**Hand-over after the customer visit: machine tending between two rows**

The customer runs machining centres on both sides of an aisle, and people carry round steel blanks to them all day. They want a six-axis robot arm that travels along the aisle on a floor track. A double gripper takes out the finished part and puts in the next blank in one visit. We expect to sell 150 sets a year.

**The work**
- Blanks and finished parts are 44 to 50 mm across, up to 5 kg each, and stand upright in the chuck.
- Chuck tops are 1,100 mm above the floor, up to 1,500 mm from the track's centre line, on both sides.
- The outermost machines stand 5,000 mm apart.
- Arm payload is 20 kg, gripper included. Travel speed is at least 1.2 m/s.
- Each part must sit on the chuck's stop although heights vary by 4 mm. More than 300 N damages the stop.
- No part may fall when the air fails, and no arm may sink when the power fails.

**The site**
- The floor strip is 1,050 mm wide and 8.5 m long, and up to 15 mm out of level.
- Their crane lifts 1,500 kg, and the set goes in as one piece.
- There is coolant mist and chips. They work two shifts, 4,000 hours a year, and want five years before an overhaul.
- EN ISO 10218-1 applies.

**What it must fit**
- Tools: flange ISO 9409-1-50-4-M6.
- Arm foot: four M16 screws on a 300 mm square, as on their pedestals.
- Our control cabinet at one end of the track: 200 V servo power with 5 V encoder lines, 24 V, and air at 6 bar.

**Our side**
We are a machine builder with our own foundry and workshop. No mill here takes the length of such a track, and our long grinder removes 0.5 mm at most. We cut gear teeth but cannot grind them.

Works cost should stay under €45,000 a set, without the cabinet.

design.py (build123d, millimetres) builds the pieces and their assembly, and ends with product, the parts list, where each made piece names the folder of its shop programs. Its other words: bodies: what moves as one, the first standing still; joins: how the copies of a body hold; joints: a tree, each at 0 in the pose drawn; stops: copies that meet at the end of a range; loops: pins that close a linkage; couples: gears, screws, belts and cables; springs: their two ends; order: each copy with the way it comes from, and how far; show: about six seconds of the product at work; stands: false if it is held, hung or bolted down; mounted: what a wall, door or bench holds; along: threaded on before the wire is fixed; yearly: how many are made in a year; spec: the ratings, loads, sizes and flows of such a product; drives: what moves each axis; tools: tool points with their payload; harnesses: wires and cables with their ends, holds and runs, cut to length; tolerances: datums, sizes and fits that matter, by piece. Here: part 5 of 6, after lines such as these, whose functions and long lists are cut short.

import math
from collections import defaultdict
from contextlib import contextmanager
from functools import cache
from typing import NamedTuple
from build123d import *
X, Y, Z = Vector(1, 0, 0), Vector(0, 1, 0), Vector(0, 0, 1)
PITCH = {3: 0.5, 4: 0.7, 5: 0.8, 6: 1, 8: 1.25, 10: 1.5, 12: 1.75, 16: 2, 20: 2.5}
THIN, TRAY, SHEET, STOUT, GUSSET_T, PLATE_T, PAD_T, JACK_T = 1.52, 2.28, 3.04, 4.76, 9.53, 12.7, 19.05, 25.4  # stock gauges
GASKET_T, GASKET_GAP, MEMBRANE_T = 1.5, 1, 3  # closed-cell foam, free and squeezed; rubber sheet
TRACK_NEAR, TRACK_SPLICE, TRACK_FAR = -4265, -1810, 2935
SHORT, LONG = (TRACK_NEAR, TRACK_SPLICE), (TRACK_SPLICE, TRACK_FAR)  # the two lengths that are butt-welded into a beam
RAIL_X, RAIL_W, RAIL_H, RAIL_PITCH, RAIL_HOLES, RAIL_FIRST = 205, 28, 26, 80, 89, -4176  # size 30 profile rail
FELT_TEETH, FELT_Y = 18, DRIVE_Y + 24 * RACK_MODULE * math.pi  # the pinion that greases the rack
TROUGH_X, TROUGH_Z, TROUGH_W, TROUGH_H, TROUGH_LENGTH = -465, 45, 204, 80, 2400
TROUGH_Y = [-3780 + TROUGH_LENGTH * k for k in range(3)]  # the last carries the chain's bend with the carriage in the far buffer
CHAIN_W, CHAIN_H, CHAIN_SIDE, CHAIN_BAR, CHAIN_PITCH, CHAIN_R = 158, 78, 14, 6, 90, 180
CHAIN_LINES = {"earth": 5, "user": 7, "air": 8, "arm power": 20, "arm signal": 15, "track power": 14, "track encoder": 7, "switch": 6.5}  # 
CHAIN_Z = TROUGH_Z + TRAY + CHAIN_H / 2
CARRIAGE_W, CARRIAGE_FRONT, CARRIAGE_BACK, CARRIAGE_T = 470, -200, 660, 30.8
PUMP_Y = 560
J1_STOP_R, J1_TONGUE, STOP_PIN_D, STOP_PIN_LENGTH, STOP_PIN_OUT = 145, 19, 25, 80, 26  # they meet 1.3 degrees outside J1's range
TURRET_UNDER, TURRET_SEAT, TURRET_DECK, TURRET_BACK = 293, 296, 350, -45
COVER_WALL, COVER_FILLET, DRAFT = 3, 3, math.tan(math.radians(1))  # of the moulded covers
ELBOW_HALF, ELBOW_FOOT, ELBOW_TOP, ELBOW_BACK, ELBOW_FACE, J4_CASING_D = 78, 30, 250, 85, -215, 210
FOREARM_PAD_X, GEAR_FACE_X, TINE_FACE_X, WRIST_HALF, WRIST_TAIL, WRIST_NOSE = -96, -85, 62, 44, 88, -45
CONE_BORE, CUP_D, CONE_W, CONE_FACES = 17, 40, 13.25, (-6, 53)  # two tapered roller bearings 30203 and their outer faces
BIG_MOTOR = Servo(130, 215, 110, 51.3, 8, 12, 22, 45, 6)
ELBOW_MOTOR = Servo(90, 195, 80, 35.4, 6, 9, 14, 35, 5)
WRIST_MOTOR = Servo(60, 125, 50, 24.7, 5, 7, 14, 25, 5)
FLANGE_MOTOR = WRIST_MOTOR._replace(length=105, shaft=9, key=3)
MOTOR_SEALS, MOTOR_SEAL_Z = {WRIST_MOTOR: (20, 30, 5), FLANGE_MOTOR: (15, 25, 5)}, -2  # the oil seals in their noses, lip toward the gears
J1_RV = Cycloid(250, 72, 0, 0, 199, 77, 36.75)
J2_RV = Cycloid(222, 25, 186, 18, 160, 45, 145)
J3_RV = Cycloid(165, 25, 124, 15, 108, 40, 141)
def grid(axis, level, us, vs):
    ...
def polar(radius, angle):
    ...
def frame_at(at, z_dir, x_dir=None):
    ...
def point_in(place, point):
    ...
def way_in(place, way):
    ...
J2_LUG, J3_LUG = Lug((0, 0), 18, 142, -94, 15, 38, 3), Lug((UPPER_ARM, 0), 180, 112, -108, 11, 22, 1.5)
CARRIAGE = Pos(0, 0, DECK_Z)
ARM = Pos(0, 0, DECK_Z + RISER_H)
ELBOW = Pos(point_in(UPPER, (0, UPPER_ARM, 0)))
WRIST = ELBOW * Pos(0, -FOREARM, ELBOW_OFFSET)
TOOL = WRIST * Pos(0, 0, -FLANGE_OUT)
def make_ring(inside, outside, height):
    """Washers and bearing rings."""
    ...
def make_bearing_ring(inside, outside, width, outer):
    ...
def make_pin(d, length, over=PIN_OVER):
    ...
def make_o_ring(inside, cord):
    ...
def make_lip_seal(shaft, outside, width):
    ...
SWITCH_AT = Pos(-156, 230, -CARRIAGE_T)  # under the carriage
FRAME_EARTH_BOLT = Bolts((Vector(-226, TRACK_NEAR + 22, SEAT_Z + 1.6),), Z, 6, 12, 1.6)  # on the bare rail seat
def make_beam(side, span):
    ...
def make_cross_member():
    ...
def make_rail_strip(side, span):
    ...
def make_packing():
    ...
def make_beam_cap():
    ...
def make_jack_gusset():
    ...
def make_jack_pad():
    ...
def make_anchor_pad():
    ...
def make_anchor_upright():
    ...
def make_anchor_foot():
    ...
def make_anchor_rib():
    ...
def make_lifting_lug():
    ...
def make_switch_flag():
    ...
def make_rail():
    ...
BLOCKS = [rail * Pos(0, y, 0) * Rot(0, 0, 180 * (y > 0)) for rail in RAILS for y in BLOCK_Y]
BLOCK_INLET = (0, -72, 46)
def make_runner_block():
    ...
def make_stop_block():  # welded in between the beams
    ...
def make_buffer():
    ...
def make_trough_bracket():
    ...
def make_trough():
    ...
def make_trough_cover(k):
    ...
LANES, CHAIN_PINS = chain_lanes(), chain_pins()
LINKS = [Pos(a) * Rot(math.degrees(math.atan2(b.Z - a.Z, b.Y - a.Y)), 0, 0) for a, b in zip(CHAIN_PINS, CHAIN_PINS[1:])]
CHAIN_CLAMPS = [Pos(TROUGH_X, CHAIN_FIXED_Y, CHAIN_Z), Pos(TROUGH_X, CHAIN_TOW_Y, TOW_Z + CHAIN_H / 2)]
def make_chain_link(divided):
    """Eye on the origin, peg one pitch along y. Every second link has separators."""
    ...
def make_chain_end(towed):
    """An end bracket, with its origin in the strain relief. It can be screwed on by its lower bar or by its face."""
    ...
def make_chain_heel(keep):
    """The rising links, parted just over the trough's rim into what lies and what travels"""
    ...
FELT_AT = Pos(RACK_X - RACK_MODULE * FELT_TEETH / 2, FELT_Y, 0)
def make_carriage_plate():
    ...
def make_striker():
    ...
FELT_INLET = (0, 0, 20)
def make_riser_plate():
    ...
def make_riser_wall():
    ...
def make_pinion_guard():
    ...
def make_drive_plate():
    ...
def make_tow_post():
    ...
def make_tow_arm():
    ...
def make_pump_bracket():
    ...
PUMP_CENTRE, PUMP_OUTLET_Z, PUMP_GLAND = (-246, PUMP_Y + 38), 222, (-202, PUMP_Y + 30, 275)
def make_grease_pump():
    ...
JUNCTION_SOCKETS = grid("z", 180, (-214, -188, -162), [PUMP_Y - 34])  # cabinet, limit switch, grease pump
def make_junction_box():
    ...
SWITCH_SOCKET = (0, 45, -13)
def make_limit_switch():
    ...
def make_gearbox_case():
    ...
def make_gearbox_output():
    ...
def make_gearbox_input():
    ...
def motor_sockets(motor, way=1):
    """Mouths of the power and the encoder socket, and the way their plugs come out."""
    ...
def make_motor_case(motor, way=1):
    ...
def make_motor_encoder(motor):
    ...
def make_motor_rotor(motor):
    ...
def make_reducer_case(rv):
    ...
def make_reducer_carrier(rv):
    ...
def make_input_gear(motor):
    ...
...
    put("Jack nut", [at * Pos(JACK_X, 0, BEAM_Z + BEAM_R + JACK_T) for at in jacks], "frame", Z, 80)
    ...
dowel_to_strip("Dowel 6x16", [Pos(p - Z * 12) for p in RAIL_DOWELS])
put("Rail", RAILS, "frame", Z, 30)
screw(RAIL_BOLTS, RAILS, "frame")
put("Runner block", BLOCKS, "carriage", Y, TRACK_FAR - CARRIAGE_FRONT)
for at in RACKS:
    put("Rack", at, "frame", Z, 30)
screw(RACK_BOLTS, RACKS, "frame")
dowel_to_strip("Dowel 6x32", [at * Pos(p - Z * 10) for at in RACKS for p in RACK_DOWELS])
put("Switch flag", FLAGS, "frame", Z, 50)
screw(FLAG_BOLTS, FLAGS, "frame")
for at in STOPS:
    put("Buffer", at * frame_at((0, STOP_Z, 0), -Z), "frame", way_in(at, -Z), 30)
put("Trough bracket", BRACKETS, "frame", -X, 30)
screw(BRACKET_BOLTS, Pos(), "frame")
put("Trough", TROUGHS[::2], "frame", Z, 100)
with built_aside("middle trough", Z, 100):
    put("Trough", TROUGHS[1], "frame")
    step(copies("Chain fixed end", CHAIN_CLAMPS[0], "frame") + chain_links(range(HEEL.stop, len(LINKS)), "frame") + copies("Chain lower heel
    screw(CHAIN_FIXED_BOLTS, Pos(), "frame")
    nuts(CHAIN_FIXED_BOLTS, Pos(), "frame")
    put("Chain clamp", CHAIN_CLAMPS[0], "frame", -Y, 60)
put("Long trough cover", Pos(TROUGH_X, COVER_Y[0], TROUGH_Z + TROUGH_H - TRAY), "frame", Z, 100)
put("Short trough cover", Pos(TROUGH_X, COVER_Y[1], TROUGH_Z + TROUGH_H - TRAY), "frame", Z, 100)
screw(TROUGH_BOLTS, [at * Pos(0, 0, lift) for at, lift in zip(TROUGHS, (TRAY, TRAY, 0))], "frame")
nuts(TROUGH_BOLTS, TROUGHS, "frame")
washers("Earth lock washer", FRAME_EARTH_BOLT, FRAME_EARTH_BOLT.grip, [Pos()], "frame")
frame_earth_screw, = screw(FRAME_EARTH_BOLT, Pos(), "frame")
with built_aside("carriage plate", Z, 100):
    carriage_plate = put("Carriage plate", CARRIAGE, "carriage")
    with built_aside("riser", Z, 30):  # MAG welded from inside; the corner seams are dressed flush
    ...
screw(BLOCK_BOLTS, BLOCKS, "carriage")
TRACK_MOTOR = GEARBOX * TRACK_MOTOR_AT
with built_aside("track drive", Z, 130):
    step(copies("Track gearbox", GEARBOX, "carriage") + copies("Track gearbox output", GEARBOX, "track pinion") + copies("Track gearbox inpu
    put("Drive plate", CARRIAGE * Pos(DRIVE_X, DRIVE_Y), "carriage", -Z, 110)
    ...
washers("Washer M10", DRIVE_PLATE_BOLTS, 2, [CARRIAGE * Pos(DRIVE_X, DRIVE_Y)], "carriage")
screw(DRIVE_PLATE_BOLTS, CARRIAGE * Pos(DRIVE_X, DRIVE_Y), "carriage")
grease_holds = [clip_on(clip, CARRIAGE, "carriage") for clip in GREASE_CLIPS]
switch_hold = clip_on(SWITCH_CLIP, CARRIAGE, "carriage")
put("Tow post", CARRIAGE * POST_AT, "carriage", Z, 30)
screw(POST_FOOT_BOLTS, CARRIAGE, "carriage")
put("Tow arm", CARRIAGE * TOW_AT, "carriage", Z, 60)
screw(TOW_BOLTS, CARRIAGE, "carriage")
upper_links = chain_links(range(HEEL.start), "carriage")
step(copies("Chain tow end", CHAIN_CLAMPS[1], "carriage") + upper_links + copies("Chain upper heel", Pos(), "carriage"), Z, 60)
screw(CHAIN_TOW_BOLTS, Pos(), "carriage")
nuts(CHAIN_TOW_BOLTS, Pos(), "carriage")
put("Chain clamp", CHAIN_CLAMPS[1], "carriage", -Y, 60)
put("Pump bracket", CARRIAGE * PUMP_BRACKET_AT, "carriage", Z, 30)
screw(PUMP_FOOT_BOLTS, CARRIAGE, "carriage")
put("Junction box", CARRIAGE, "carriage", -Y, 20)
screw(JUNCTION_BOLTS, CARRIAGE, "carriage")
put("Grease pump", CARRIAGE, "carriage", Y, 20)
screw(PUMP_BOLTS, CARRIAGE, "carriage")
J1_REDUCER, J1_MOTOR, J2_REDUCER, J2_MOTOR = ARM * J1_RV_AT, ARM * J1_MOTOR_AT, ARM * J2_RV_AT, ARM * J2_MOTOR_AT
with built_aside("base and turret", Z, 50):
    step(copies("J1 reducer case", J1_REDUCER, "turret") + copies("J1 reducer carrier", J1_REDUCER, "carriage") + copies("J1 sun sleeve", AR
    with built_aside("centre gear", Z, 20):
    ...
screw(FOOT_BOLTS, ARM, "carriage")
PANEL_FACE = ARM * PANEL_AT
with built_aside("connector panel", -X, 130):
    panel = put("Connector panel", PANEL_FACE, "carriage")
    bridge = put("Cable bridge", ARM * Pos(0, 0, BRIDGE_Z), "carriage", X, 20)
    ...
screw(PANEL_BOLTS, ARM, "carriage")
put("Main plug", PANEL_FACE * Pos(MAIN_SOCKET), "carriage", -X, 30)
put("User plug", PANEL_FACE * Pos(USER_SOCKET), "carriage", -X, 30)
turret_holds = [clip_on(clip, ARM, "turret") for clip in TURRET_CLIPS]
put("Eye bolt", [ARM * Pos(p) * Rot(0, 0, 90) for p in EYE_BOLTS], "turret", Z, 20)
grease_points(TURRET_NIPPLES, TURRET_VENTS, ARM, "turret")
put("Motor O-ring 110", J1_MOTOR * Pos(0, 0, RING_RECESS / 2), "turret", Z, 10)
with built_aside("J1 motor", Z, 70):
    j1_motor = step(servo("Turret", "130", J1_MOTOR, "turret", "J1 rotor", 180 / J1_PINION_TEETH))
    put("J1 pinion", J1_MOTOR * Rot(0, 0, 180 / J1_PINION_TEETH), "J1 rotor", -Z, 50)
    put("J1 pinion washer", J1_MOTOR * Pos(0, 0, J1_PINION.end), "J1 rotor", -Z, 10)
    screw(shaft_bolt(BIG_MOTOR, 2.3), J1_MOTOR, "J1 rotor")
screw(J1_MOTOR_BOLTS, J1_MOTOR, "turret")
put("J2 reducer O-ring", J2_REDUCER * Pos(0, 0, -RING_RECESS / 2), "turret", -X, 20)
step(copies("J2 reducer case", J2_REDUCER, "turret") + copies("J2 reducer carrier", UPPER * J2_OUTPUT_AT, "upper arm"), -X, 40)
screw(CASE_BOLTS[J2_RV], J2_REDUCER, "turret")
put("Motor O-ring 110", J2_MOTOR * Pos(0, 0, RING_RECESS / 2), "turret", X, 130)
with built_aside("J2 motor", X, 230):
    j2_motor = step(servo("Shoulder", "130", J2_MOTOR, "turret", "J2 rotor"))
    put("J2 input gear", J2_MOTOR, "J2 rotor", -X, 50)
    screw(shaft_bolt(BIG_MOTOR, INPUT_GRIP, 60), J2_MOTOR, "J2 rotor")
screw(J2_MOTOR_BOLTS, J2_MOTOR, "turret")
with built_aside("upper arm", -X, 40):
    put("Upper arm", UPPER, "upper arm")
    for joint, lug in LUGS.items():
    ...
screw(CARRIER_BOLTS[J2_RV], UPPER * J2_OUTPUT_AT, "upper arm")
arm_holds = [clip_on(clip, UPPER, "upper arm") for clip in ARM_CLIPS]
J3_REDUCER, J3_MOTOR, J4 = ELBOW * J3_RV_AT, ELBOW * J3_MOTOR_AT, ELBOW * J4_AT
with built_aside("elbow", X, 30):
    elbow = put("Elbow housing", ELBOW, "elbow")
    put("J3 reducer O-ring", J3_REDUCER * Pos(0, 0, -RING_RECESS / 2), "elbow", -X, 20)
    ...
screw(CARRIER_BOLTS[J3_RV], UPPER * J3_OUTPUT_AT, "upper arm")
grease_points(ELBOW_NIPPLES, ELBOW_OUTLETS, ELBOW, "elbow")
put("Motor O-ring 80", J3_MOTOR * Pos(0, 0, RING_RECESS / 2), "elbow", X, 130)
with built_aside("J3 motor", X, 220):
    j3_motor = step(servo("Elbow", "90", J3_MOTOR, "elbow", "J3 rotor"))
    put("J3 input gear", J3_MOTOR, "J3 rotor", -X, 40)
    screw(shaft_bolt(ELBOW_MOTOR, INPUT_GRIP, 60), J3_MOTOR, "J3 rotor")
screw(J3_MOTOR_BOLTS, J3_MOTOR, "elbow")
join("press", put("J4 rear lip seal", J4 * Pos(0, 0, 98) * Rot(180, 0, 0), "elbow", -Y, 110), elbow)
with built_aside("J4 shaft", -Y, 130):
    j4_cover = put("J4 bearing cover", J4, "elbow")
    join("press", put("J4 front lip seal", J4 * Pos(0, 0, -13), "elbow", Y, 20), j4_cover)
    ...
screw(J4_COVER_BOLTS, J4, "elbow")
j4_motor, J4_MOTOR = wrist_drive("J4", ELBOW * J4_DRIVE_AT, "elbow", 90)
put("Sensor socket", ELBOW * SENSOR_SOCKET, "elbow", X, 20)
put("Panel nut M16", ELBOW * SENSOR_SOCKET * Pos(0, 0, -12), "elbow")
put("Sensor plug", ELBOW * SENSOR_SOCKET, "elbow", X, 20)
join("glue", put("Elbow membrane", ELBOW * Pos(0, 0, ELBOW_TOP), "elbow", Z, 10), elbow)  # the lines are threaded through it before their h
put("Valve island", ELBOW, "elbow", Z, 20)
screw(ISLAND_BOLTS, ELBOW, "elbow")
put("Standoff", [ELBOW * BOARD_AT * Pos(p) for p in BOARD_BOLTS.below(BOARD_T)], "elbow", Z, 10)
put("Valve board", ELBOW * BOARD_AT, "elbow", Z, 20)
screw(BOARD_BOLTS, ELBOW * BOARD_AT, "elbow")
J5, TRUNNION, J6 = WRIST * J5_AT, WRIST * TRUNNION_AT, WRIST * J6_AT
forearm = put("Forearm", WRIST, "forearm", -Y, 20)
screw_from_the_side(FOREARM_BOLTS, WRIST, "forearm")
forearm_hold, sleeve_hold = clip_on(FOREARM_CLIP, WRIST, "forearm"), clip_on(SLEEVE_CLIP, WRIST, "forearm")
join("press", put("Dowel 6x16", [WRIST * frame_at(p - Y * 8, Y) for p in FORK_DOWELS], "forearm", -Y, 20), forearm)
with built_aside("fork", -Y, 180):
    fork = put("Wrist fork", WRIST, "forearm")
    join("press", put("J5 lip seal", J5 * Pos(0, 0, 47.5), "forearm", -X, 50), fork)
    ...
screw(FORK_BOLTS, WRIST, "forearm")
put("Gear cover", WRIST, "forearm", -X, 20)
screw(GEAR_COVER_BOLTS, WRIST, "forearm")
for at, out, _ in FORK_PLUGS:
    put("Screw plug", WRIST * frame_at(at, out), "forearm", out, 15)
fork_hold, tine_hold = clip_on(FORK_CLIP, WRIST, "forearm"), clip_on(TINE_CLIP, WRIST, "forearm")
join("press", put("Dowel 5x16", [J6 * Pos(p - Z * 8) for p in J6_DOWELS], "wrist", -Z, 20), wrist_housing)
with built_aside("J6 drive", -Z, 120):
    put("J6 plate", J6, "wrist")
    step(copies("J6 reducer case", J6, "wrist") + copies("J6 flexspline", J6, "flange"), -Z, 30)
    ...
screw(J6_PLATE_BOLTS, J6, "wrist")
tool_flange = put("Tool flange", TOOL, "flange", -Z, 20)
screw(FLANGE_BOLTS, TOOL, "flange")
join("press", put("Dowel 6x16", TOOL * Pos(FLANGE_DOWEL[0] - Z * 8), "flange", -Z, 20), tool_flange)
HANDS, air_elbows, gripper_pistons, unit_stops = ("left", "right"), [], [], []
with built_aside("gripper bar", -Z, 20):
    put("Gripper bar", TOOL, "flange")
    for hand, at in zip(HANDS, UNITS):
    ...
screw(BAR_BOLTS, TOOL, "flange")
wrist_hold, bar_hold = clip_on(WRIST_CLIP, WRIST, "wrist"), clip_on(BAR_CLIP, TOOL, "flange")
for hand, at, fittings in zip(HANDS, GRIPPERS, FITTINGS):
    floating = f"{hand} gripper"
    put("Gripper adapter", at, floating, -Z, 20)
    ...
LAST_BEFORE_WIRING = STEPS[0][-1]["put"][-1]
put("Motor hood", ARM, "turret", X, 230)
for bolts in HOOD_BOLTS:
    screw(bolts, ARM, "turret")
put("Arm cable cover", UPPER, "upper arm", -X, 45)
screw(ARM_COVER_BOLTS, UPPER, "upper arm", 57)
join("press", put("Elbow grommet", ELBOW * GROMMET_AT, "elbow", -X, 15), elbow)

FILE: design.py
for name, own, seal, seal_at, at, bolts, body, travel in (
        ("J3 motor cover", Pos(), "J3 cover gasket", Plane.YZ.offset(ELBOW_HALF), ELBOW, J3_COVER_BOLTS, "elbow", 100),
        ("J4 motor cover", Pos(), "J4 cover gasket", Plane.XY.offset(ELBOW_FOOT - GASKET_T), ELBOW, J4_HOOD_BOLTS, "elbow", 170),
        ("Elbow lid", Plane.XZ.offset(-ELBOW_BACK - SHEET).location, "Lid gasket", Plane.XZ.offset(-ELBOW_BACK - GASKET_T), ELBOW, LID_BOLTS, "elbow", 20),
        ("Forearm hatch", Plane.YZ.offset(FOREARM_PAD_X - SHEET).location, "Hatch gasket", Plane.YZ.offset(FOREARM_PAD_X - GASKET_T), WRIST, HATCH_BOLTS, "forearm", 20),
        ("Tine cover", Pos(), "Tine gasket", Plane.YZ.offset(TINE_FACE_X), WRIST, TINE_COVER_BOLTS, "forearm", 30)):
    raised = at * Pos(bolts.out * GASKET_GAP)
    put(seal, at * seal_at.location, body, bolts.out, travel)
    if seal == "Tine gasket":
        join("glue", put("Tine end gasket", at * Plane.XZ.offset(-TINE_ROOT).location, body, X, travel), fork)
    if name == "J3 motor cover":
        with built_aside("vented cover", bolts.out, travel):
            put(name, raised, body)
            put("Vent", raised * frame_at(VENT.points[0], VENT.out), body, VENT.out, 15)
            put("Nut M6", raised * frame_at(VENT.points[0] - VENT.out * (COVER_WALL + 0.5), -VENT.out), body, -VENT.out, 15)
    else:
        put(name, raised * own, body, bolts.out, travel)
    screw(bolts, raised, body, travel + bolts.length)
put("Valve box gasket", ELBOW * Pos(0, 0, ELBOW_TOP), "elbow", Z, 160)
with built_aside("valve box", Z, 160):
    valve_box = put("Valve box", ELBOW * BOX_AT, "elbow")
    join("press", put("Clinch nut", ELBOW * frame_at(Vector(BOX_CLIP.at) - Z * THIN, -Z), "elbow", -Z, 10), valve_box)
screw(VALVE_BOX_BOLTS, ELBOW, "elbow", 170)
box_seal = put("Valve box seal", ELBOW * Pos(0, 0, ELBOW_TOP + BOX_H), "elbow", Z, 35)
join("glue", box_seal, valve_box)
put("Exhaust silencer", ELBOW * Pos(EXHAUST.points[0]), "elbow", Z, 10)
box_hold = clip_on(BOX_CLIP, ELBOW, "elbow")

# ================================================================ wiring
# The controller stands in a cabinet of its own; its cables come in at the near end of the trough.
#   200 V three-phase behind the cabinet's breaker, current-limited servo amplifiers: J1 13 A and J2 14.2 A (36 A peak), track 17 A (36 A), J3 6.5 A, J4 and J5 2.6 A, J6 1.6 A.
#       Arm: screened power cable, main connector, arm harness. Track: the orange servo cable.
#       The 130 motors are wound for 0.7 N m/A, so their back EMF is 181 V at J1's 4266 rpm. At 85 % in the gearing these currents give the
#       drives' ratings; J2 holds its load at full reach with under 14 A. Full torque lasts up to 2000 rpm, and at top speed for the seconds of a move.
#   24 V 10 A, seven brake outputs of 0.8 A, each fused at 1.6 A: one pair of cores to each motor; the brakes close without power.
#   5.2 V 2 A and one serial pair for each absolute encoder: signal cable, main connector, screened leads; J6, the farthest, gets 4.8 V.
#       The 6 V battery on the base keeps the arm's counts, one in the cabinet the track's, so no axis needs a home switch.
#   24 V 0.5 A, robot I/O: user cable, valve board, two valve coils (OUT1, OUT2; they open the jaws) and four jaw sensors (IN1 to IN4, fused at 200 mA).
#   Protective earth: one core to each motor, a lead to the base and a lead to the frame.
#   24 V 0.1 A, two overtravel inputs: switch cable, junction box, limit switch.
#   24 V 1 A, lubrication output, fused at 2 A: switch cable, junction box, grease pump.
#   Air at 6 bar: bulkhead union, valve island, two tubes to each gripper.
#   The two-channel stop circuit (pendant, gate, overtravel) opens the cabinet's contactors and drops all brake outputs.
def end(on, by, place, at, out, row=None, **more):
    return {"on": on, "by": by, "at": point_in(place, at), "out": way_in(place, out), **({"row": way_in(place, row)} if row else {}), **more}


def led(place, *points):
    """Points along which the fitter leads a run."""
    return [point_in(place, p) for p in points]


def through_roof(way):
    """Points under and over a hole of the elbow's membrane."""
    return [(*ROOF_WAYS[way], ELBOW_TOP + z) for z in (-12, 14)]


def sleeved(cover, *via):
    return {"via": list(via), "cover": cover}


def cable(kind, d, start, finish, cores=()):
    return {"kind": kind, "d": d, "from": start, "to": finish, **({"cores": cores} if cores else {})}


def cores(lines, first=1, other_first=1):
    """Lines (net, colour, amps) on pins that count up at both ends."""
    return [[net, str(first + k), str(other_first + k), colour, amps] for k, (net, colour, amps) in enumerate(lines)]


def wires(lines, size, start, finish, first=1, other_first=1):
    return [[net, f"{start}.{a}", f"{finish}.{b}", f"{size} {colour}", amps] for net, a, b, colour, amps in cores(lines, first, other_first)]


def phases(axis, amps):
    return [(f"{axis} U", "red", amps), (f"{axis} V", "white", amps), (f"{axis} W", "black", amps), ("PE", "green-yellow", 0)]


def sized(lines, mm2):
    return [(net, f"{colour} {mm2} mm2", amps) for net, colour, amps in lines]


def brake(axis):
    return [(f"{axis} BK+", "orange", 0.8), (f"{axis} BK-", "blue", 0.8)]


def encoder(axis):
    return [("+5V", "red", 0.25), ("0V", "black", 0.25), (f"{axis} RD+", "green", 0.01), (f"{axis} RD-", "yellow", 0.01)]


def motor_ends(axis, case, motor, place, way=1):
    mouths, out = motor_sockets(motor, way)
    plugs = {BIG_MOTOR: ("M23 6", "M23 9"), ELBOW_MOTOR: ("M17 6", "M17 8")}.get(motor, ("Micro-Fit 2x3", "DF11 2x3"))
    return {f"{axis} {use}": end(case[0], plug, place, mouth, out, X, keyed="axis label and length", fitted_in_place=True) for use, plug, mouth in zip(("power", "encoder"), plugs, mouths)}


IO_LINES = [("+24V", "red", 0.2), ("GND", "blue", 0.3), ("OUT1", "white", 0.05), ("OUT2", "brown", 0.05),
            *((f"IN{k}", colour, 0.01) for k, colour in enumerate(("green", "yellow", "grey", "pink"), 1))]
SENSOR_LINES = [[("+24VS", "brown", 0.02), (f"IN{k}", "black", 0.01), ("GND", "blue", 0.02)] for k in range(1, 5)]
BACKUP_LINES = [("+6V", "violet", 0.001), ("0V", "black", 0.001)]
SWITCH_LINES = [("+24V", "brown", 0.05), ("OVERTRAVEL 2", "white", 0.01), ("GND", "blue", 0.05), ("OVERTRAVEL 1", "black", 0.01)]
PUMP_LINES = [("PUMP", "grey", 0.8), ("PUMP 0V", "pink", 0.8)]
COIL_LINES = [("OUT1", "white", 0.05), ("GND", "brown", 0.05), ("OUT2", "green", 0.05), ("GND", "yellow", 0.05)]
ARM_AXES = [("J1", "AWG12", 13), ("J2", "AWG12", 14.2), ("J3", "AWG16", 6.5), ("J4", "AWG20", 2.6), ("J5", "AWG20", 2.6), ("J6", "AWG22", 1.6)]
CHAIN_CORES = (4, 4, 1.5, 0.5, 0.5, 0.5)  # mm2 for each axis: with screen and jacket they lay up to 20, which the chain bends at 9 d
ARM_CONDUIT, TOOL_CONDUIT, TOOL_SLEEVE = "grey conduit 20", "white conduit 18", "white sleeve"
ENCODER_PIN = 6 * len(ARM_AXES) + 1  # in the main connector the encoders follow the motors


def chain_cable(kind, line, cores=()):
    return cable(kind, CHAIN_LINES[line], f"{line}, cabinet", line, cores)


def chain_runs(line):
    """A line's own way along the trough and through its lane of the chain."""
    arch = [CHAIN_PINS[k] + X * LANES[line][0] - Z * LANE_SAG * k / LANE_LINK for k in range(LANE_LINK, 0, -1)]
    return [{"via": [f"{line}, cabinet", 3976, f"{line}, fixed end"], "in": "Trough-1"},
            {"via": [f"{line}, fixed end", 3895, f"{line}, lane"], "chain": True},
            [f"{line}, lane", 744 if line == "earth" else 745, *arch, f"{line}, tow end"]]


LANE_LINK, LANE_SAG, LINE_FALL = 7, 22, 0.5  # in this link of the arch the lines rest on the lower bar, between its separators; from the fixed end they sink onto the bars by so many degrees
CHAIN_HOLDS = {"fixed end": ("Chain clamp-1", CHAIN_CLAMPS[0], LINE_FALL), "lane": (upper_links[LANE_LINK], LINKS[LANE_LINK] * Pos(0, CHAIN_PITCH / 2, -LANE_SAG), LINE_FALL),
               "tow end": ("Chain clamp-2", CHAIN_CLAMPS[1], 0)}
TRACK_HARNESS = {
    "name": "Track", "after": "Grease pump-1",
    "ends": {
        **{f"{line}, cabinet": {"by": "open", "at": (TROUGH_X + x, TROUGH_Y[0] + 20, CHAIN_Z - 12), "out": Y, "pitch": 0.1} for line, (x, _) in LANES.items()},
        **{f"arm {use}": end(main_socket[0], "heavy-duty 64", PANEL_FACE * Pos(MAIN_SOCKET), (x, 0, PLUG_END), -Z, X, drawn="Main plug-1", amps=40, after="User plug-1",
                             keyed="two glands of one hood", fitted_in_place=True) for use, (x, _) in GLANDS.items()},
        "user": end(user_socket[0], "M23 12", PANEL_FACE, (*USER_SOCKET, -70), -Z, X, drawn="User plug-1", after="User plug-1"),
        "air": end("Air union-1", "fitting", PANEL_FACE, (*AIR_UNION, -16), -Z, after="@connector panel"),
        "earth": end(earth_screw, "ring M6", PANEL_FACE, (*EARTH_STUD, 0), -X, -Z, after="User plug-1"),
        "switch": end("Junction box-1", "M12 8", CARRIAGE, JUNCTION_SOCKETS[0], -Z, X),
        **motor_ends("track", track_motor, BIG_MOTOR, TRACK_MOTOR)},
    "holds": {f"{line}, {name}": {"by": by, "at": at.position + X * x, "along": Vector(0, *polar(1, -fall))} for name, (by, at, fall) in CHAIN_HOLDS.items() for line, (x, _) in LANES.items()},
    "runs": [
        *(run for line in LANES for run in chain_runs(line)),
        ["arm power, tow end", 520, (-478, 190, 575), (-448, 45, 560), (-360, -12, 560), "arm power"],
        ["arm signal, tow end", 455, (-452, 210, 575), (-425, 85, 560), (-350, 32, 560), "arm signal"],
        ["user, tow end", 630, (-508, 180, 550), (-460, 10, 515), (-330, -62, 500), "user"],
        ["air, tow end", 630, (-493, 190, 545), (-435, 40, 505), (-300, -28, 490), "air"],
        ["earth, tow end", 745, (-510, 190, 550), (-420, 0, 505), (-270, -140, 475), (-185, -152, 470), "earth"],
        ["switch, tow end", 590, (-385, 265, 578), (-315, 250, 520), (-270, 330, 440), (-235, 470, 400), "switch"],
        sleeved("orange sleeve", "track power, tow end", 760, (-400, 240, 600), (-295, 215, 575), (-150, 270, 470), (-30, 370, 455), "track power"),
        ["track encoder, tow end", 690, (-392, 258, 585), (-300, 245, 555), (-150, 290, 455), (-40, 410, 470), "track encoder"]],
    "wires": [["PE", "earth, cabinet.1", "earth.1", "6 mm2 flex green-yellow"]],
    "cables": [
        chain_cable("24x0.5 black screened chain power cable", "arm power", [
            core for k, ((axis, _, amps), mm2) in enumerate(zip(ARM_AXES, CHAIN_CORES)) for core in cores(sized(phases(axis, amps), mm2), 6 * k + 1, 6 * k + 1)]),
        chain_cable("36x0.5 black screened twisted-pair chain cable", "arm signal", [
            core for k, (axis, *_) in enumerate(ARM_AXES) for core in cores(brake(axis), 6 * k + 5, 6 * k + 5) + cores(encoder(axis), ENCODER_PIN + 4 * k, ENCODER_PIN + 4 * k)]),
        chain_cable("8x0.25 grey screened chain cable", "user", cores(IO_LINES)),
        chain_cable("6x4 orange screened servo chain cable", "track power", cores(phases("track", 17) + sized(brake("track"), 0.5))),
        chain_cable("6x0.5 screened chain cable", "track encoder", cores(encoder("track") + BACKUP_LINES)),
        chain_cable("6x0.34 screened chain cable", "switch", cores(SWITCH_LINES + PUMP_LINES)),
        chain_cable("white PU hose 8x5", "air")]}

# The sleeved bundle hangs in a loop inside the base and rises up the J1 axis to the top of the turret. The clips are closed with J1 in the
# middle of its range, so loop and rise share 170 degrees each way, about 200 a metre; the air hose, which bears least, is good for 300.
J1_LOOP = [(50 + x, 36 - 12 * k, 80 + z) for k, (x, z) in enumerate(polar(50, angle) for angle in (90, 0, -90, -180))]
# J6's leads are tied to the trunnion and cross J5 as a flat coil under the tine cover, which winds and unwinds instead of twisting.
J5_COIL = [*((73 + k, *polar(27 + k, 60 * k - 120)) for k in range(8)), (79, 45, -10)]
ARM_HARNESS = {
    "name": "Arm", "after": LAST_BEFORE_WIRING,
    "ends": {
        "main": end("Main plug-1", "heavy-duty 64", PANEL_FACE, (*MAIN_SOCKET, 8), Z, X, drawn=main_socket[0], amps=40),
        "user": end("User plug-1", "M23 12", PANEL_FACE, (*USER_SOCKET, 12), Z, X, drawn=user_socket[0], fitted_in_place=True),
        "air": end("Air union-1", "fitting", PANEL_FACE, (*AIR_UNION, 18), Z),
        "battery": end("Battery box-1", "DF11 2x6", PANEL_FACE, (*BATTERY_BOX, 8), Z, X, fitted_in_place=True),
        "board": {"board": "Valve board-1", "ref": "J1", "fitted_in_place": True},
        "valves": end("Valve island-1", "fitting", ELBOW, AIR_INLET, -X),
        **motor_ends("J1", j1_motor, BIG_MOTOR, J1_MOTOR, -1), **motor_ends("J2", j2_motor, BIG_MOTOR, J2_MOTOR), **motor_ends("J3", j3_motor, ELBOW_MOTOR, J3_MOTOR),
        **motor_ends("J4", j4_motor, WRIST_MOTOR, J4_MOTOR), **motor_ends("J5", j5_motor, WRIST_MOTOR, J5_MOTOR), **motor_ends("J6", j6_motor, FLANGE_MOTOR, J6)},
    "holds": {"base": base_hold, "turret": turret_holds[0], "deck": turret_holds[1], "arm foot": arm_holds[0], "arm head": arm_holds[1],
              "elbow": elbow_holds[0], "J4 bore": elbow_holds[1], "forearm": forearm_hold, "tine": tine_hold,
              "trunnion": {"tie": tie_mount, "at": point_in(TRUNNION * TIE_MOUNT_AT, Vector(TIE_SADDLE) + Z * 3.3), "along": way_in(TRUNNION * TIE_MOUNT_AT, X)}},
    "runs": [
        ["main", 95, "base"], ["user", 160, "base"], ["air", 180, "base"], ["battery", 135, *led(ARM, (-118, 62, 76), (-108, 60, 114)), "base"],
        sleeved("grey sleeve", "base", 860, *led(ARM, *J1_LOOP, (0, 0, 190), (0, 0, TURRET_DECK + BOOT_H)), "turret"),
        *(sleeved("braid", "turret", length, *led(ARM, (15, -28, 595), (70, y, 608), (150, y, 600)), f"J1 {use}") for use, y, length in (("power", -18, 262), ("encoder", 18, 272))),
        *(sleeved("braid", "turret", length, *led(ARM, (14, -58, 602), (20, y, 608)), f"J2 {use}") for use, y, length in (("power", -102, 192), ("encoder", -138, 227))),
        sleeved("grey sleeve", "turret", 450, *led(ARM, (-4, -8, 602), (-8, 55, 600), (-8, 83, 520), (-25, 83, 380)), "deck"),
        sleeved(ARM_CONDUIT, "deck", 695, *led(ARM, (-160, 75, 335), (-215, 20, 255), (-245, -70, 310), (-250, -85, 450), (-242, -55, 560)), "arm foot"),
        sleeved(ARM_CONDUIT, "arm foot", 408, "arm head"),
        sleeved(ARM_CONDUIT, "arm head", 790, *led(ELBOW, (-250, -80, -70), (-270, 40, -50), (-280, 70, 50), (-240, -10, 110), (-160, -80, 108)), "elbow"),
        *(["elbow", 190, *led(ELBOW, (10, -70, 105), (0, -10, 80)), f"J3 {use}"] for use in ("power", "encoder")),
        *(sleeved("braid", "elbow", length, *led(ELBOW, (30, -94, 100), *grid("y", J4_CABLE_WAY[1], [J4_CABLE_WAY[0] + x], (60, 40, 15, -20))), f"J4 {use}")
          for use, x, length in (("power", -3, 279), ("encoder", 3, 297))),
        ["elbow", 380, *led(ELBOW, (15, -80, 110), (40, -55, 165), *through_roof("board"), (-30, -30, 295), (-28, -55, 310)), "board"],
        ["elbow", 365, *led(ELBOW, (15, -70, 105), (25, 0, 140), (-30, 14, 210), *through_roof("air")), "valves"],
        sleeved("braid", "elbow", 305, *led(ELBOW, (10, -70, 100), (30, 0, 95), (20, 45, 125), (0, 10, 150)), "J4 bore"),
        ["J4 bore", 525, "forearm"],
        *(["forearm", length, *led(WRIST, (2, 280, -12), (-4, y + 25, -46), (-29, y, -46)), f"J5 {use}"] for use, y, length in (("power", 195, 200), ("encoder", 208, 195))),
        sleeved("ties", "forearm", 280, *led(WRIST, (30, 270, 10), (62, 170, 0), (69, 120, 0)), "tine"),
        sleeved("ties", "tine", 335, *led(WRIST, *J5_COIL[::-1]), "trunnion"),
        *(["trunnion", length, *led(WRIST, (72, -16, 8), (64, -4, 6)), f"J6 {use}"] for use, length in (("power", 64), ("encoder", 62)))],
    "wires": [wire for k, (axis, size, amps) in enumerate(ARM_AXES) for wire in wires(phases(axis, amps), f"{size} PTFE 600 V", "main", f"{axis} power", 6 * k + 1)],
    "cables": [
        *(cable("2x0.2 twisted-pair PTFE robot cable", 2, "main", f"{axis} power", cores(brake(axis), 6 * k + 5, 5)) for k, (axis, *_) in enumerate(ARM_AXES)),
        *(cable("2x0.08 twisted-pair PTFE robot cable", 1.5, "battery", f"{axis} encoder", cores(BACKUP_LINES, 2 * k + 1, 5)) for k, (axis, *_) in enumerate(ARM_AXES)),
        *(cable("4x0.2 screened twisted-pair robot cable", 3.6, "main", f"{axis} encoder", cores(encoder(axis), ENCODER_PIN + 4 * k)) for k, (axis, *_) in enumerate(ARM_AXES)),
        cable("8x0.14 robot cable", 4.8, "user", "board", cores(IO_LINES)), cable("PU hose 6x4", 6, "air", "valves")]}

# The tool lines lie outside the wrist, clipped on both sides of each joint. The bight beside the fork takes up J5's 280 degrees;
# the arch from the wrist to the bar winds round the flange
J5_BIGHT, J6_ARCH = 370, 600
J5_BIGHT_WAY = [(105, 60, -10), (135, 5, -30), (135, -55, -45), (85, -75, -45), (35, -58, -20)]
J6_ARCH_WAY = [(-15, -70, 60), (-45, -150, 95), (-85, -215, 60), (-100, -205, -10), (-70, -130, -45), (-20, -75, -65)]
TOOL_HARNESS = {
    "name": "Tool", "after": LAST_BEFORE_WIRING,
    "ends": {
        "sensors": end("Sensor socket-1", "M12 12", ELBOW * SENSOR_SOCKET, (0, 0, SENSOR_PLUG_END), Z, X, drawn="Sensor plug-1"),
        **{f"valve {k}": end("Valve island-1", "fitting", ELBOW, outlet, Z, after=box_seal[0]) for k, outlet in enumerate(VALVE_OUTLETS, 1)},
        **{f"port {k}": end(name, "fitting", at, ELBOW_MOUTH, X) for k, (name, at) in enumerate(zip(air_elbows, sum(FITTINGS, [])), 1)},
        **{f"jaw {k}": end(f"Jaw sensor-{k}", "lead", at, (0, -4, -3), -Y, Z, pitch=0.8) for k, at in enumerate(PLACES["Jaw sensor"], 1)}},
    "holds": {"box": {**box_hold, "after": box_hold["by"]}, "forearm": sleeve_hold, "fork": fork_hold, "wrist": wrist_hold, "bar": bar_hold},
    "runs": [
        sleeved("white braid", "sensors", 370, *led(ELBOW, (146, 20, 245), (100, 10, 310), (75, -5, 375), (10, -30, 385)), "box"),
        *([f"valve {k}", 125 + 10 * k, *led(ELBOW, outlet + (-8, -4, 32), (-5, -36, 410)), "box"] for k, outlet in enumerate(VALVE_OUTLETS, 1)),
        sleeved(TOOL_CONDUIT, "box", 730, *led(ELBOW, (-100, -125, 350), (-125, -220, 290), (-70, -330, 270), (10, -430, 240)), "forearm"),
        sleeved(TOOL_SLEEVE, "forearm", 295, *led(WRIST, (55, 280, 80), (88, 205, 58), (93, 155, 24)), "fork"),
        sleeved(TOOL_SLEEVE, "fork", J5_BIGHT, *led(WRIST, *J5_BIGHT_WAY), "wrist"),
        sleeved(TOOL_SLEEVE, "wrist", J6_ARCH, *led(WRIST, *J6_ARCH_WAY), "bar"),
        ["bar", 215, *led(TOOL, (-18, -68, -52), (-75, -78, -58), (-132, -60, -68)), "port 1"],
        ["bar", 240, *led(TOOL, (-18, -72, -56), (-75, -84, -72), (-120, -66, -100), (-104, -48, -122)), "port 2"],
        ["bar", 245, *led(TOOL, (18, -72, -56), (75, -84, -72), (120, -66, -100), (104, -48, -122)), "port 3"],
        ["bar", 230, *led(TOOL, (18, -68, -52), (75, -78, -58), (132, -60, -68)), "port 4"],
        *(["bar", 175, *led(TOOL, (x / 8, -62, -58), (0.7 * x, -66, -98), (x, -55, -120)), f"jaw {k}"] for k, x in enumerate((at.position.X for at in PLACES["Jaw sensor"]), 1))],
    "cables": [
        *(cable("white PU hose 6x4", 6, f"valve {k}", f"port {k}") for k in range(1, 5)),
        *(cable("3x0.14 robot cable", 2.6, "sensors", f"jaw {k}", cores(lines, 3 * k - 2)) for k, lines in enumerate(SENSOR_LINES, 1))]}

LEADS = [
    {"name": "Valve coils", "after": LAST_BEFORE_WIRING,
     "ends": {"board": {"board": "Valve board-1", "ref": "J2"}, "coils": end("Valve island-1", "JST PA 4", ELBOW, VALVE_SOCKET, -X, Y)},
     "runs": [["board", 115, *led(ELBOW, (25, -58, 305), (-8, -40, 316)), "coils"]],
     "cables": [cable("4x0.14 cable", 3.6, "board", "coils", cores(COIL_LINES))]},
    {"name": "Sensor socket", "after": LAST_BEFORE_WIRING,
     "ends": {"board": {"board": "Valve board-1", "ref": "J3", "fitted_in_place": True}, "socket": end("Sensor socket-1", "lead", ELBOW * SENSOR_SOCKET, (0, 0, -14), -Z, X, pitch=1)},
     "runs": [["board", 330, *led(ELBOW, (-35, -75, 325), (-48, -20, 320), *through_roof("sensors")[::-1], (15, 25, 218)), "socket"]],
     "cables": [cable("12x0.14 cable", 5.8, "board", "socket", cores(sum(SENSOR_LINES, [])))]},  # its round jacket fills the membrane's hole
    {"name": "Frame earth",
     "ends": {"frame": end(frame_earth_screw, "ring M6", Pos(), FRAME_EARTH_BOLT.below(FRAME_EARTH_BOLT.grip)[0], -X, Z),
              "cabinet": {"by": "open", "at": (TROUGH_X, TRACK_NEAR + 22, CHAIN_Z), "out": X}},
     "runs": [["frame", 300, "cabinet"]],
     "wires": [["PE", "cabinet.1", "frame.1", "6 mm2 flex green-yellow"]]},
    {"name": "Limit switch",
     "ends": {"switch": end("Limit switch-1", "lead", CARRIAGE * SWITCH_AT, SWITCH_SOCKET, Y, X, pitch=1),
              "box": end("Junction box-1", "M12 4", CARRIAGE, JUNCTION_SOCKETS[1], -Z, X, keyed="pins against sockets")},
     "holds": {"deck": switch_hold},
     "runs": [["switch", 200, *led(CARRIAGE, (-132, 368, -38), (-121, 402, -17), (-116, 427, 1)), "deck", 190, "box"]],
     "cables": [cable("4x0.25 sensor cable", 4.5, "switch", "box", cores(SWITCH_LINES))]},
    {"name": "Grease pump",
     "ends": {"pump": end("Grease pump-1", "lead", CARRIAGE, PUMP_GLAND, X, Y, pitch=1),
              "box": end("Junction box-1", "M12 4", CARRIAGE, JUNCTION_SOCKETS[2], -Z, X, keyed="pins against sockets")},
     "runs": [["pump", 335, *led(CARRIAGE, (-140, PUMP_Y + 30, 250), (-115, PUMP_Y, 140), (-135, PUMP_Y - 25, 90)), "box"]],
     "cables": [cable("2x0.5 cable", 4.8, "pump", "box", cores(PUMP_LINES))]}]


GREASE_INLETS = {**{k: (f"block {k}", end(f"Runner block-{k}", "fitting", at, BLOCK_INLET, Z)) for k, at in enumerate(BLOCKS, 1)},
                 5: ("felt pinion", end("Felt pinion axle-1", "fitting", CARRIAGE * FELT_AT, FELT_INLET, Z))}


def grease_lines(name, outlets, holds, runs):
    """Tubes from outlets of the distributor."""
    ends = dict(GREASE_INLETS[k] for k in outlets)
    ends |= {f"pump {k}": end("Grease pump-1", "fitting", CARRIAGE, (PUMP_CENTRE[0] + 12 * k - 30, PUMP_CENTRE[1], PUMP_OUTLET_Z), -Z) for k in outlets}
    return {"name": name, "ends": ends, "holds": {f"clip {k}": grease_holds[k - 1] for k in holds}, "runs": runs,
            "cables": [cable("white PA hose 4x2.5", 4, f"pump {k}", GREASE_INLETS[k][0]) for k in outlets]}


def over_the_edge(x, y, way):
    return led(CARRIAGE, (x, y - 20 * way, 10), (x, y + 8 * way, 2))


GREASE_LINES = [
    grease_lines("Grease, front left", [1], [1, 2], [
        ["pump 1", 495, *led(CARRIAGE, (-262, 560, 90), (-246, 410, 20), (-236, 300, 7)), "clip 2"], ["clip 2", 364, "clip 1"],
        ["clip 1", 148, *over_the_edge(-RAIL_X, CARRIAGE_FRONT, -1), "block 1"]]),
    grease_lines("Grease, rear left", [2], [], [["pump 2", 280, *led(CARRIAGE, (-225, 645, 90)), "block 2"]]),
    grease_lines("Grease, right", [3, 4], [3, 4, 5, 6], [
        *([f"pump {k}", 300, *led(CARRIAGE, (-205, 610, 50)), "clip 6"] for k in (3, 4)), ["clip 6", 232, "clip 5"],
        ["clip 5", 150, *over_the_edge(RAIL_X - 10, CARRIAGE_BACK, 1), "block 4"], ["clip 5", 400, *led(CARRIAGE, (205, 590, 4), (222, 520, 4)), "clip 4"],
        ["clip 4", 404, "clip 3"], ["clip 3", 148, *over_the_edge(RAIL_X, CARRIAGE_FRONT, -1), "block 3"]]),
    grease_lines("Grease, rack", [5], [7], [
        ["pump 5", 350, *led(CARRIAGE, (-180, 590, 60), (-90, 582, 8)), "clip 7"], ["clip 7", 205, *led(CARRIAGE, (40, FELT_Y, 30), (95, FELT_Y, 65)), "felt pinion"]])]
HARNESSES = [TRACK_HARNESS, ARM_HARNESS, TOOL_HARNESS, *LEADS, *GREASE_LINES]

# ================================================================ axes and drives
def hinge(name, on, moves, place, axis=Z, travel=None):
    joint = {"name": name, "type": "hinge", "on": on, "moves": moves, "at": place.position, "axis": way_in(place, axis)}
    return {**joint, "range": travel} if travel else joint


def slide(name, on, moves, at, axis, travel):
    return {"name": name, "type": "slide", "on": on, "moves": moves, "at": at, "axis": axis, "range": travel}


def geared(follows, drive, ratio, follower, driver, unit=False):
    couple = {"follows": follows, "drive": drive, "ratio": ratio, "between": [follower, driver]}
    return {**couple, "unit": True} if unit else couple


def servo_drive(joint, motor, rated, peak, speed):
    return {"joint": joint, "by": motor[::2], "rated": rated, "peak": peak, "speed": speed, "brake": True}


def made(folder, material, finish, **more):
    return {"folder": folder, "material": material, "finish": finish, **more}


def bought(name, material, finish, grams, threads=()):
    piece = {"bought": name, "material": material, "finish": finish, "grams": grams}
    return {**piece, "threads": threads} if threads else piece


def thread(male, d, start, end, pitch=None):
    return {"male": male, "d": d, "pitch": pitch or PITCH[d], "from": [0, 0, start], "to": [0, 0, end]}


STEEL, GALVANISED, CASE_STEEL, ALUMINIUM = "mild steel S235", "galvanised steel DX51D", "case-hardening steel 16MnCr5", "aluminium 6061-T6"
# The spur gears' flanks see 480 MPa at J1 and 380 in the wrist at rated torque, where this steel bears 750 without end.
# No machine here grinds teeth, so they are hobbed last in bar that comes quenched and tempered, and nothing warps them after
GEAR_STEEL = "alloy steel 42CrMo4"
YELLOW, WHITE, DARK_GREY, BLACKENED, ZINC = "#f5cf1f paint", "#e9e9f0 paint", "#47484c paint", "blackened steel", "zinc steel"
GUIDE = "profile rail 30 with two carriages, butt-jointed to 7120 long, 38.7 kN"
CHAIN = "energy chain 66 x 130 inside, pitch 90, radius 180"
RACK_SET = "rack and pinion set, module 2, 24 x 24 in lengths of 160 teeth, pinion of 32 teeth, hardened and ground"
PLANETARY = "low-backlash planetary gearbox 140, 10 to 1, 240 N m"
SERVO_130 = "AC servo motor 130, 200 V 2.5 kW, 12 N m at 17 A, 4500 rpm, with shaft oil seal, 24 V brake and absolute encoder"
SERVO_90 = "AC servo motor 90, 200 V 1.4 kW, 4 N m, 5000 rpm, with shaft oil seal, 24 V brake and absolute encoder"
SERVO_60 = "AC servo motor 60, 200 V 400 W, 1.27 N m, 6000 rpm, with keyed and tapped shaft, shaft oil seal, 24 V brake and absolute encoder"
SERVO_60_SHORT = "AC servo motor 60, 200 V 200 W, 0.64 N m, 6000 rpm, with keyed and tapped shaft, shaft oil seal, 24 V brake and absolute encoder"
J1_UNIT = "hollow cycloidal reducer, size 100C, 36.75 to 1, 980 N m, with two drive slots in its input flange"
J2_UNIT = "cycloidal reducer, size 125N, 145 to 1, 1225 N m"
J3_UNIT = "cycloidal reducer, 165 across, 141 to 1, 500 N m"
J4_UNIT = "hypoid reducer set 50 to 1, lapped pair, ring 100, bore 50"
J5_UNIT = "hypoid reducer set 50 to 1, lapped pair, ring 100, bore 20"
J6_UNIT = "strain wave reducer unit 20 with crossed roller bearing, 50 to 1, 25 N m"
MAIN_CONNECTOR = "modular heavy-duty connector set 24B, bulkhead housing with locking levers and hood with glands M32 and M25, 64 contacts: 8 of 40 A for J1 and J2, the others 10 A"
J4_BEARING = "crossed roller bearing RB10020 UU, preloaded"
PINION_BEARING = "tapered roller bearing 30203, 17 x 40 x 13.25, 23.4 kN"
FELT_UNIT = "felt lubricating pinion, module 2, 18 teeth, on a hollow axle with M10 stud and 4 mm tube fitting"
J5_BEARING = "sealed deep-groove ball bearing 61810-2RS"
DOWEL_ZONE = 0.02  # two dowels go into two round holes only if each hole lies within this


def close_pair(d, points):
    return {"features": [{"at": p, "d": d, "position": DOWEL_ZONE} for p in points]}


if __name__ == "__main__":
    assembly = Compound(children=[
        *[at * make_beam(-1, SHORT) for at in PLACES["Short chain side beam"]],  # Short chain side beam
        *[at * make_rail_strip(-1, SHORT) for at in PLACES["Short chain side rail strip"]],  # Short chain side rail strip
        *[at * make_beam(-1, LONG) for at in PLACES["Long chain side beam"]],  # Long chain side beam
        *[at * make_rail_strip(-1, LONG) for at in PLACES["Long chain side rail strip"]],  # Long chain side rail strip
        *[at * make_beam(1, SHORT) for at in PLACES["Short rack side beam"]],  # Short rack side beam
        *[at * make_rail_strip(1, SHORT) for at in PLACES["Short rack side rail strip"]],  # Short rack side rail strip
        *[at * make_beam(1, LONG) for at in PLACES["Long rack side beam"]],  # Long rack side beam
        *[at * make_rail_strip(1, LONG) for at in PLACES["Long rack side rail strip"]],  # Long rack side rail strip
        *[at * make_jack_pad() for at in PLACES["Jack pad"]],  # Jack pad
        *[at * make_cross_member() for at in PLACES["Cross member"]],  # Cross member
        *[at * make_packing() for at in PLACES["Packing"]],  # Packing
        *[at * make_beam_cap() for at in PLACES["Beam cap"]],  # Beam cap
        *[at * make_jack_gusset() for at in PLACES["Jack gusset"]],  # Jack gusset
        *[at * make_anchor_pad() for at in PLACES["Anchor pad"]],  # Anchor pad
        *[at * make_anchor_foot() for at in PLACES["Anchor foot"]],  # Anchor foot
        *[at * make_anchor_upright() for at in PLACES["Anchor upright"]],  # Anchor upright
        *[at * make_anchor_rib() for at in PLACES["Anchor rib"]],  # Anchor rib
        *[at * make_lifting_lug() for at in PLACES["Lifting lug"]],  # Lifting lug
        *[at * make_stop_block() for at in PLACES["Stop block"]],  # Stop block
        *[at * make_striker() for at in PLACES["Striker"]],  # Striker
        *[at * make_riser_plate() for at in PLACES["Riser plate"]],  # Riser plate
        *[at * make_riser_wall() for at in PLACES["Riser wall"]],  # Riser wall
        *[at * make_switch_flag() for at in PLACES["Switch flag"]],  # Switch flag
        *[at * make_carriage_plate() for at in PLACES["Carriage plate"]],  # Carriage plate
        *[at * make_drive_plate() for at in PLACES["Drive plate"]],  # Drive plate
        *[at * make_trough_bracket() for at in PLACES["Trough bracket"]],  # Trough bracket
        *[at * make_trough() for at in PLACES["Trough"]],  # Trough
        *[at * make_tow_arm() for at in PLACES["Tow arm"]],  # Tow arm
        *[at * make_cable_bridge() for at in PLACES["Cable bridge"]],  # Cable bridge
        *[at * make_pinion_guard() for at in PLACES["Pinion guard"]],  # Pinion guard
        *[at * make_trough_cover(0) for at in PLACES["Long trough cover"]],  # Long trough cover
        *[at * make_trough_cover(1) for at in PLACES["Short trough cover"]],  # Short trough cover
        *[at * make_tow_post() for at in PLACES["Tow post"]],  # Tow post
        *[at * make_pump_bracket() for at in PLACES["Pump bracket"]],  # Pump bracket
        *[at * make_j1_pinion() for at in PLACES["J1 pinion"]],  # J1 pinion
        *[at * make_spur_wheel() for at in PLACES["Spur wheel"]],  # Spur wheel
        *[at * make_motor_pinion() for at in PLACES["Motor pinion"]],  # Motor pinion
        *[at * make_centre_gear() for at in PLACES["J1 centre gear"]],  # J1 centre gear
        *[at * make_base() for at in PLACES["Base"]],  # Base
        *[at * make_j1_stop() for at in PLACES["J1 stop"]],  # J1 stop
        *[at * make_crush_tube(J2_LUG) for at in PLACES["J2 crush tube"]],  # J2 crush tube
        *[at * make_crush_tube(J3_LUG) for at in PLACES["J3 crush tube"]],  # J3 crush tube
        *[at * make_connector_panel() for at in PLACES["Connector panel"]],  # Connector panel
        *[at * make_turret() for at in PLACES["Turret"]],  # Turret
        *[at * make_upper_arm() for at in PLACES["Upper arm"]],  # Upper arm
        *[at * make_cable_pipe() for at in PLACES["Cable pipe"]],  # Cable pipe
        *[at * make_pipe_liner() for at in PLACES["Pipe liner"]],  # Pipe liner
        *[at * make_j4_hub() for at in PLACES["J4 hub"]],  # J4 hub
        *[at * make_j5_shaft() for at in PLACES["J5 shaft"]],  # J5 shaft
        *[at * make_j5_trunnion() for at in PLACES["J5 trunnion"]],  # J5 trunnion
        *[at * make_inner_spacer() for at in PLACES["Inner spacer"]],  # Inner spacer
        *[at * make_j4_shaft() for at in PLACES["J4 shaft"]],  # J4 shaft
        *[at * make_tool_flange() for at in PLACES["Tool flange"]],  # Tool flange
        *[at * make_elbow_housing() for at in PLACES["Elbow housing"]],  # Elbow housing
        *[at * make_forearm() for at in PLACES["Forearm"]],  # Forearm
        *[at * make_wrist_fork() for at in PLACES["Wrist fork"]],  # Wrist fork
        *[at * make_wrist_housing() for at in PLACES["Wrist housing"]],  # Wrist housing
        *[at * make_j4_bearing_cover() for at in PLACES["J4 bearing cover"]],  # J4 bearing cover
        *[at * make_gear_cover() for at in PLACES["Gear cover"]],  # Gear cover
        *[at * make_motor_hood() for at in PLACES["Motor hood"]],  # Motor hood
        *[at * make_j3_motor_cover() for at in PLACES["J3 motor cover"]],  # J3 motor cover
        *[at * make_j4_motor_cover() for at in PLACES["J4 motor cover"]],  # J4 motor cover
        *[at * make_tine_cover() for at in PLACES["Tine cover"]],  # Tine cover
        *[at * make_arm_cover() for at in PLACES["Arm cable cover"]],  # Arm cable cover
        *[at * make_elbow_lid() for at in PLACES["Elbow lid"]],  # Elbow lid
        *[at * make_forearm_hatch() for at in PLACES["Forearm hatch"]],  # Forearm hatch
        *[at * make_valve_box() for at in PLACES["Valve box"]],  # Valve box
        *[at * make_valve_board() for at in PLACES["Valve board"]],  # Valve board
        *[at * make_drive_housing() for at in PLACES["Drive housing"]],  # Drive housing
        *[at * make_motor_plate() for at in PLACES["Motor plate"]],  # Motor plate
        *[at * make_gripper_bar() for at in PLACES["Gripper bar"]],  # Gripper bar
        *[at * make_compliance_cap() for at in PLACES["Compliance cap"]],  # Compliance cap
        *[at * make_compliance_housing() for at in PLACES["Compliance housing"]],  # Compliance housing
        *[at * make_compliance_flange() for at in PLACES["Compliance flange"]],  # Compliance flange
        *[at * make_compliance_spring() for at in PLACES["Compliance spring"]],  # Compliance spring
        *[at * make_gripper_adapter() for at in PLACES["Gripper adapter"]],  # Gripper adapter
        *[at * make_finger() for at in PLACES["Finger"]],  # Finger
        *[at * make_j6_plate() for at in PLACES["J6 plate"]],  # J6 plate
        *[at * make_gripper_housing() for at in PLACES["Gripper housing"]],  # Gripper housing
        *[at * make_piston() for at in PLACES["Piston"]],  # Piston
        *[at * make_wedge() for at in PLACES["Wedge"]],  # Wedge
        *[at * make_jaw() for at in PLACES["Jaw"]],  # Jaw
        *[at * make_sensor_holder() for at in PLACES["Sensor holder"]],  # Sensor holder
        *[at * make_gripper_spring() for at in PLACES["Gripper spring"]],  # Gripper spring
        *[at * make_gasket("J3 cover gasket") for at in PLACES["J3 cover gasket"]],  # J3 cover gasket
        *[at * make_gasket("J4 cover gasket") for at in PLACES["J4 cover gasket"]],  # J4 cover gasket
        *[at * make_gasket("Lid gasket") for at in PLACES["Lid gasket"]],  # Lid gasket
        *[at * make_gasket("Hatch gasket") for at in PLACES["Hatch gasket"]],  # Hatch gasket
        *[at * make_gasket("Tine gasket") for at in PLACES["Tine gasket"]],  # Tine gasket
        *[at * make_gasket("Tine end gasket") for at in PLACES["Tine end gasket"]],  # Tine end gasket
        *[at * make_gasket("Elbow membrane") for at in PLACES["Elbow membrane"]],  # Elbow membrane
        *[at * make_gasket("Valve box seal") for at in PLACES["Valve box seal"]],  # Valve box seal
        *[at * make_gasket("Valve box gasket") for at in PLACES["Valve box gasket"]],  # Valve box gasket
        *[at * make_rail() for at in PLACES["Rail"]],  # Rail
        *[at * make_runner_block() for at in PLACES["Runner block"]],  # Runner block
        *[at * make_buffer() for at in PLACES["Buffer"]],  # Buffer
        *[at * make_pin(STOP_PIN_D, STOP_PIN_LENGTH) for at in PLACES["J1 stop pin"]],  # J1 stop pin
        *[at * make_bumper() for at in PLACES["Bumper"]],  # Bumper
        *[at * make_chain_end(False) for at in PLACES["Chain fixed end"]],  # Chain fixed end
        *[at * make_chain_link(False) for at in PLACES["Chain link"]],  # Chain link
        *[at * make_chain_link(True) for at in PLACES["Divided chain link"]],  # Divided chain link
        *[at * make_chain_heel(Keep.BOTTOM) for at in PLACES["Chain lower heel"]],  # Chain lower heel
        *[at * make_chain_heel(Keep.TOP) for at in PLACES["Chain upper heel"]],  # Chain upper heel
        *[at * make_chain_end(True) for at in PLACES["Chain tow end"]],  # Chain tow end
        *[at * make_limit_switch() for at in PLACES["Limit switch"]],  # Limit switch
        *[at * make_junction_box() for at in PLACES["Junction box"]],  # Junction box
        *[at * make_grease_pump() for at in PLACES["Grease pump"]],  # Grease pump
        *[at * make_gearbox_case() for at in PLACES["Track gearbox"]],  # Track gearbox
        *[at * make_gearbox_output() for at in PLACES["Track gearbox output"]],  # Track gearbox output
        *[at * make_gearbox_input() for at in PLACES["Track gearbox input"]],  # Track gearbox input
        *[at * make_motor_case(BIG_MOTOR, -1) for at in PLACES["Turret motor"]],  # Turret motor
        *[at * make_motor_case(BIG_MOTOR) for at in PLACES["Shoulder motor"]],  # Shoulder motor
        *[at * make_motor_encoder(BIG_MOTOR) for at in PLACES["Encoder 130"]],  # Encoder 130
        *[at * make_motor_rotor(BIG_MOTOR) for at in PLACES["Rotor 130"]],  # Rotor 130
        *[at * make_motor_case(ELBOW_MOTOR) for at in PLACES["Elbow motor"]],  # Elbow motor
        *[at * make_motor_encoder(ELBOW_MOTOR) for at in PLACES["Encoder 90"]],  # Encoder 90
        *[at * make_motor_rotor(ELBOW_MOTOR) for at in PLACES["Rotor 90"]],  # Rotor 90
        *[at * make_motor_case(WRIST_MOTOR) for at in PLACES["Wrist motor"]],  # Wrist motor
        *[at * make_motor_encoder(WRIST_MOTOR) for at in PLACES["Encoder 60"]],  # Encoder 60
        *[at * make_motor_rotor(WRIST_MOTOR) for at in PLACES["Rotor 60"]],  # Rotor 60
        *[at * make_lip_seal(*MOTOR_SEALS[WRIST_MOTOR]) for at in PLACES["Motor oil seal"]],  # Motor oil seal
        *[at * make_lip_seal(*MOTOR_SEALS[FLANGE_MOTOR]) for at in PLACES["Flange motor oil seal"]],  # Flange motor oil seal
        *[at * make_motor_case(FLANGE_MOTOR) for at in PLACES["Flange motor"]],  # Flange motor
        *[at * make_motor_encoder(FLANGE_MOTOR) for at in PLACES["Encoder 60 short"]],  # Encoder 60 short
        *[at * make_motor_rotor(FLANGE_MOTOR) for at in PLACES["Rotor 60 short"]],  # Rotor 60 short

        *[at * make_reducer_case(J1_RV) for at in PLACES["J1 reducer case"]],  # J1 reducer case
        *[at * make_reducer_carrier(J1_RV) for at in PLACES["J1 reducer carrier"]],  # J1 reducer carrier
        *[at * make_reducer_case(J2_RV) for at in PLACES["J2 reducer case"]],  # J2 reducer case
        *[at * make_reducer_carrier(J2_RV) for at in PLACES["J2 reducer carrier"]],  # J2 reducer carrier
        *[at * make_reducer_case(J3_RV) for at in PLACES["J3 reducer case"]],  # J3 reducer case
        *[at * make_reducer_carrier(J3_RV) for at in PLACES["J3 reducer carrier"]],  # J3 reducer carrier
        *[at * make_sun_sleeve() for at in PLACES["J1 sun sleeve"]],  # J1 sun sleeve
        *[at * make_input_gear(BIG_MOTOR) for at in PLACES["J2 input gear"]],  # J2 input gear
        *[at * make_input_gear(ELBOW_MOTOR) for at in PLACES["J3 input gear"]],  # J3 input gear
        *[at * make_j4_ring_gear() for at in PLACES["J4 ring gear"]],  # J4 ring gear
        *[at * make_hypoid_pinion() for at in PLACES["J4 hypoid pinion"]],  # J4 hypoid pinion
        *[at * make_j5_ring_gear() for at in PLACES["J5 ring gear"]],  # J5 ring gear
        *[at * make_hypoid_pinion() for at in PLACES["J5 hypoid pinion"]],  # J5 hypoid pinion
        *[at * make_j6_reducer_case() for at in PLACES["J6 reducer case"]],  # J6 reducer case
        *[at * make_j6_flexspline() for at in PLACES["J6 flexspline"]],  # J6 flexspline
        *[at * make_j6_wave_generator() for at in PLACES["J6 wave generator"]],  # J6 wave generator
        *[at * make_bearing_ring(100, 150, 20, True) for at in PLACES["J4 bearing outer ring"]],  # J4 bearing outer ring
        *[at * make_bearing_ring(100, 150, 20, False) for at in PLACES["J4 bearing inner ring"]],  # J4 bearing inner ring
        *[at * make_bearing_ring(50, 65, 7, True) for at in PLACES["J5 bearing outer ring"]],  # J5 bearing outer ring
        *[at * make_bearing_ring(50, 65, 7, False) for at in PLACES["J5 bearing inner ring"]],  # J5 bearing inner ring
        *[at * make_bearing_ring(CONE_BORE, CUP_D, CONE_W, True) for at in PLACES["Pinion bearing outer ring"]],  # Pinion bearing outer ring
        *[at * make_bearing_ring(CONE_BORE, CUP_D, CONE_W, False) for at in PLACES["Pinion bearing inner ring"]],  # Pinion bearing inner ring
        *[at * make_lip_seal(60, 80, 8) for at in PLACES["J1 lip seal"]],  # J1 lip seal
        *[at * make_lip_seal(50, 72, 8) for at in PLACES["J4 rear lip seal"]],  # J4 rear lip seal
        *[at * make_lip_seal(110, 130, 12) for at in PLACES["J4 front lip seal"]],  # J4 front lip seal
        *[at * make_lip_seal(50, 62, 5) for at in PLACES["J5 lip seal"]],  # J5 lip seal
        *[at * make_ring(11.3, 18, 3) for at in PLACES["Rod seal"]],  # Rod seal
        *[at * make_grommet() for at in PLACES["Elbow grommet"]],  # Elbow grommet
        *[at * make_pipe_boot() for at in PLACES["Pipe boot"]],  # Pipe boot
        *[at * make_ring(COLLAR_D + 2.3, COLLAR_D + 3.5, 7) for at in PLACES["Boot clamp"]],  # Boot clamp
        *[at * make_vent() for at in PLACES["Vent"]],  # Vent
        *[at * make_o_ring(186, 2) for at in PLACES["J2 reducer O-ring"]],  # J2 reducer O-ring
        *[at * make_o_ring(124, 2) for at in PLACES["J3 reducer O-ring"]],  # J3 reducer O-ring
        *[at * make_o_ring(46, 2) for at in PLACES["Drive O-ring"]],  # Drive O-ring
        *[at * make_o_ring(150, 2) for at in PLACES["J4 cover O-ring"]],  # J4 cover O-ring
        *[at * make_o_ring(110, 2) for at in PLACES["Motor O-ring 110"]],  # Motor O-ring 110
        *[at * make_o_ring(80, 2) for at in PLACES["Motor O-ring 80"]],  # Motor O-ring 80
        *[at * make_o_ring(50, 1.5) for at in PLACES["Motor O-ring 50"]],  # Motor O-ring 50
        *[at * make_o_ring(47.5, 1.5) for at in PLACES["Piston O-ring"]],  # Piston O-ring
        *[at * make_o_ring(50.5, 1.5) for at in PLACES["Cap O-ring"]],  # Cap O-ring
        *[at * make_o_ring(62, 1.5) for at in PLACES["Compliance O-ring"]],  # Compliance O-ring
        *[at * make_pin(GUIDE_D, GUIDE_LENGTH, -GUIDE_UNDER) for at in PLACES["Guide pin"]],  # Guide pin
        *[at * make_ring(GUIDE_D + BUSH_OVER, BUSH_D + 0.04, BUSH_LENGTH) for at in PLACES["Guide bush"]],  # Guide bush
        *[at * make_main_socket() for at in PLACES["Main socket"]],  # Main socket
        *[at * make_main_plug() for at in PLACES["Main plug"]],  # Main plug
        *[at * make_user_socket() for at in PLACES["User socket"]],  # User socket
        *[at * make_user_plug() for at in PLACES["User plug"]],  # User plug
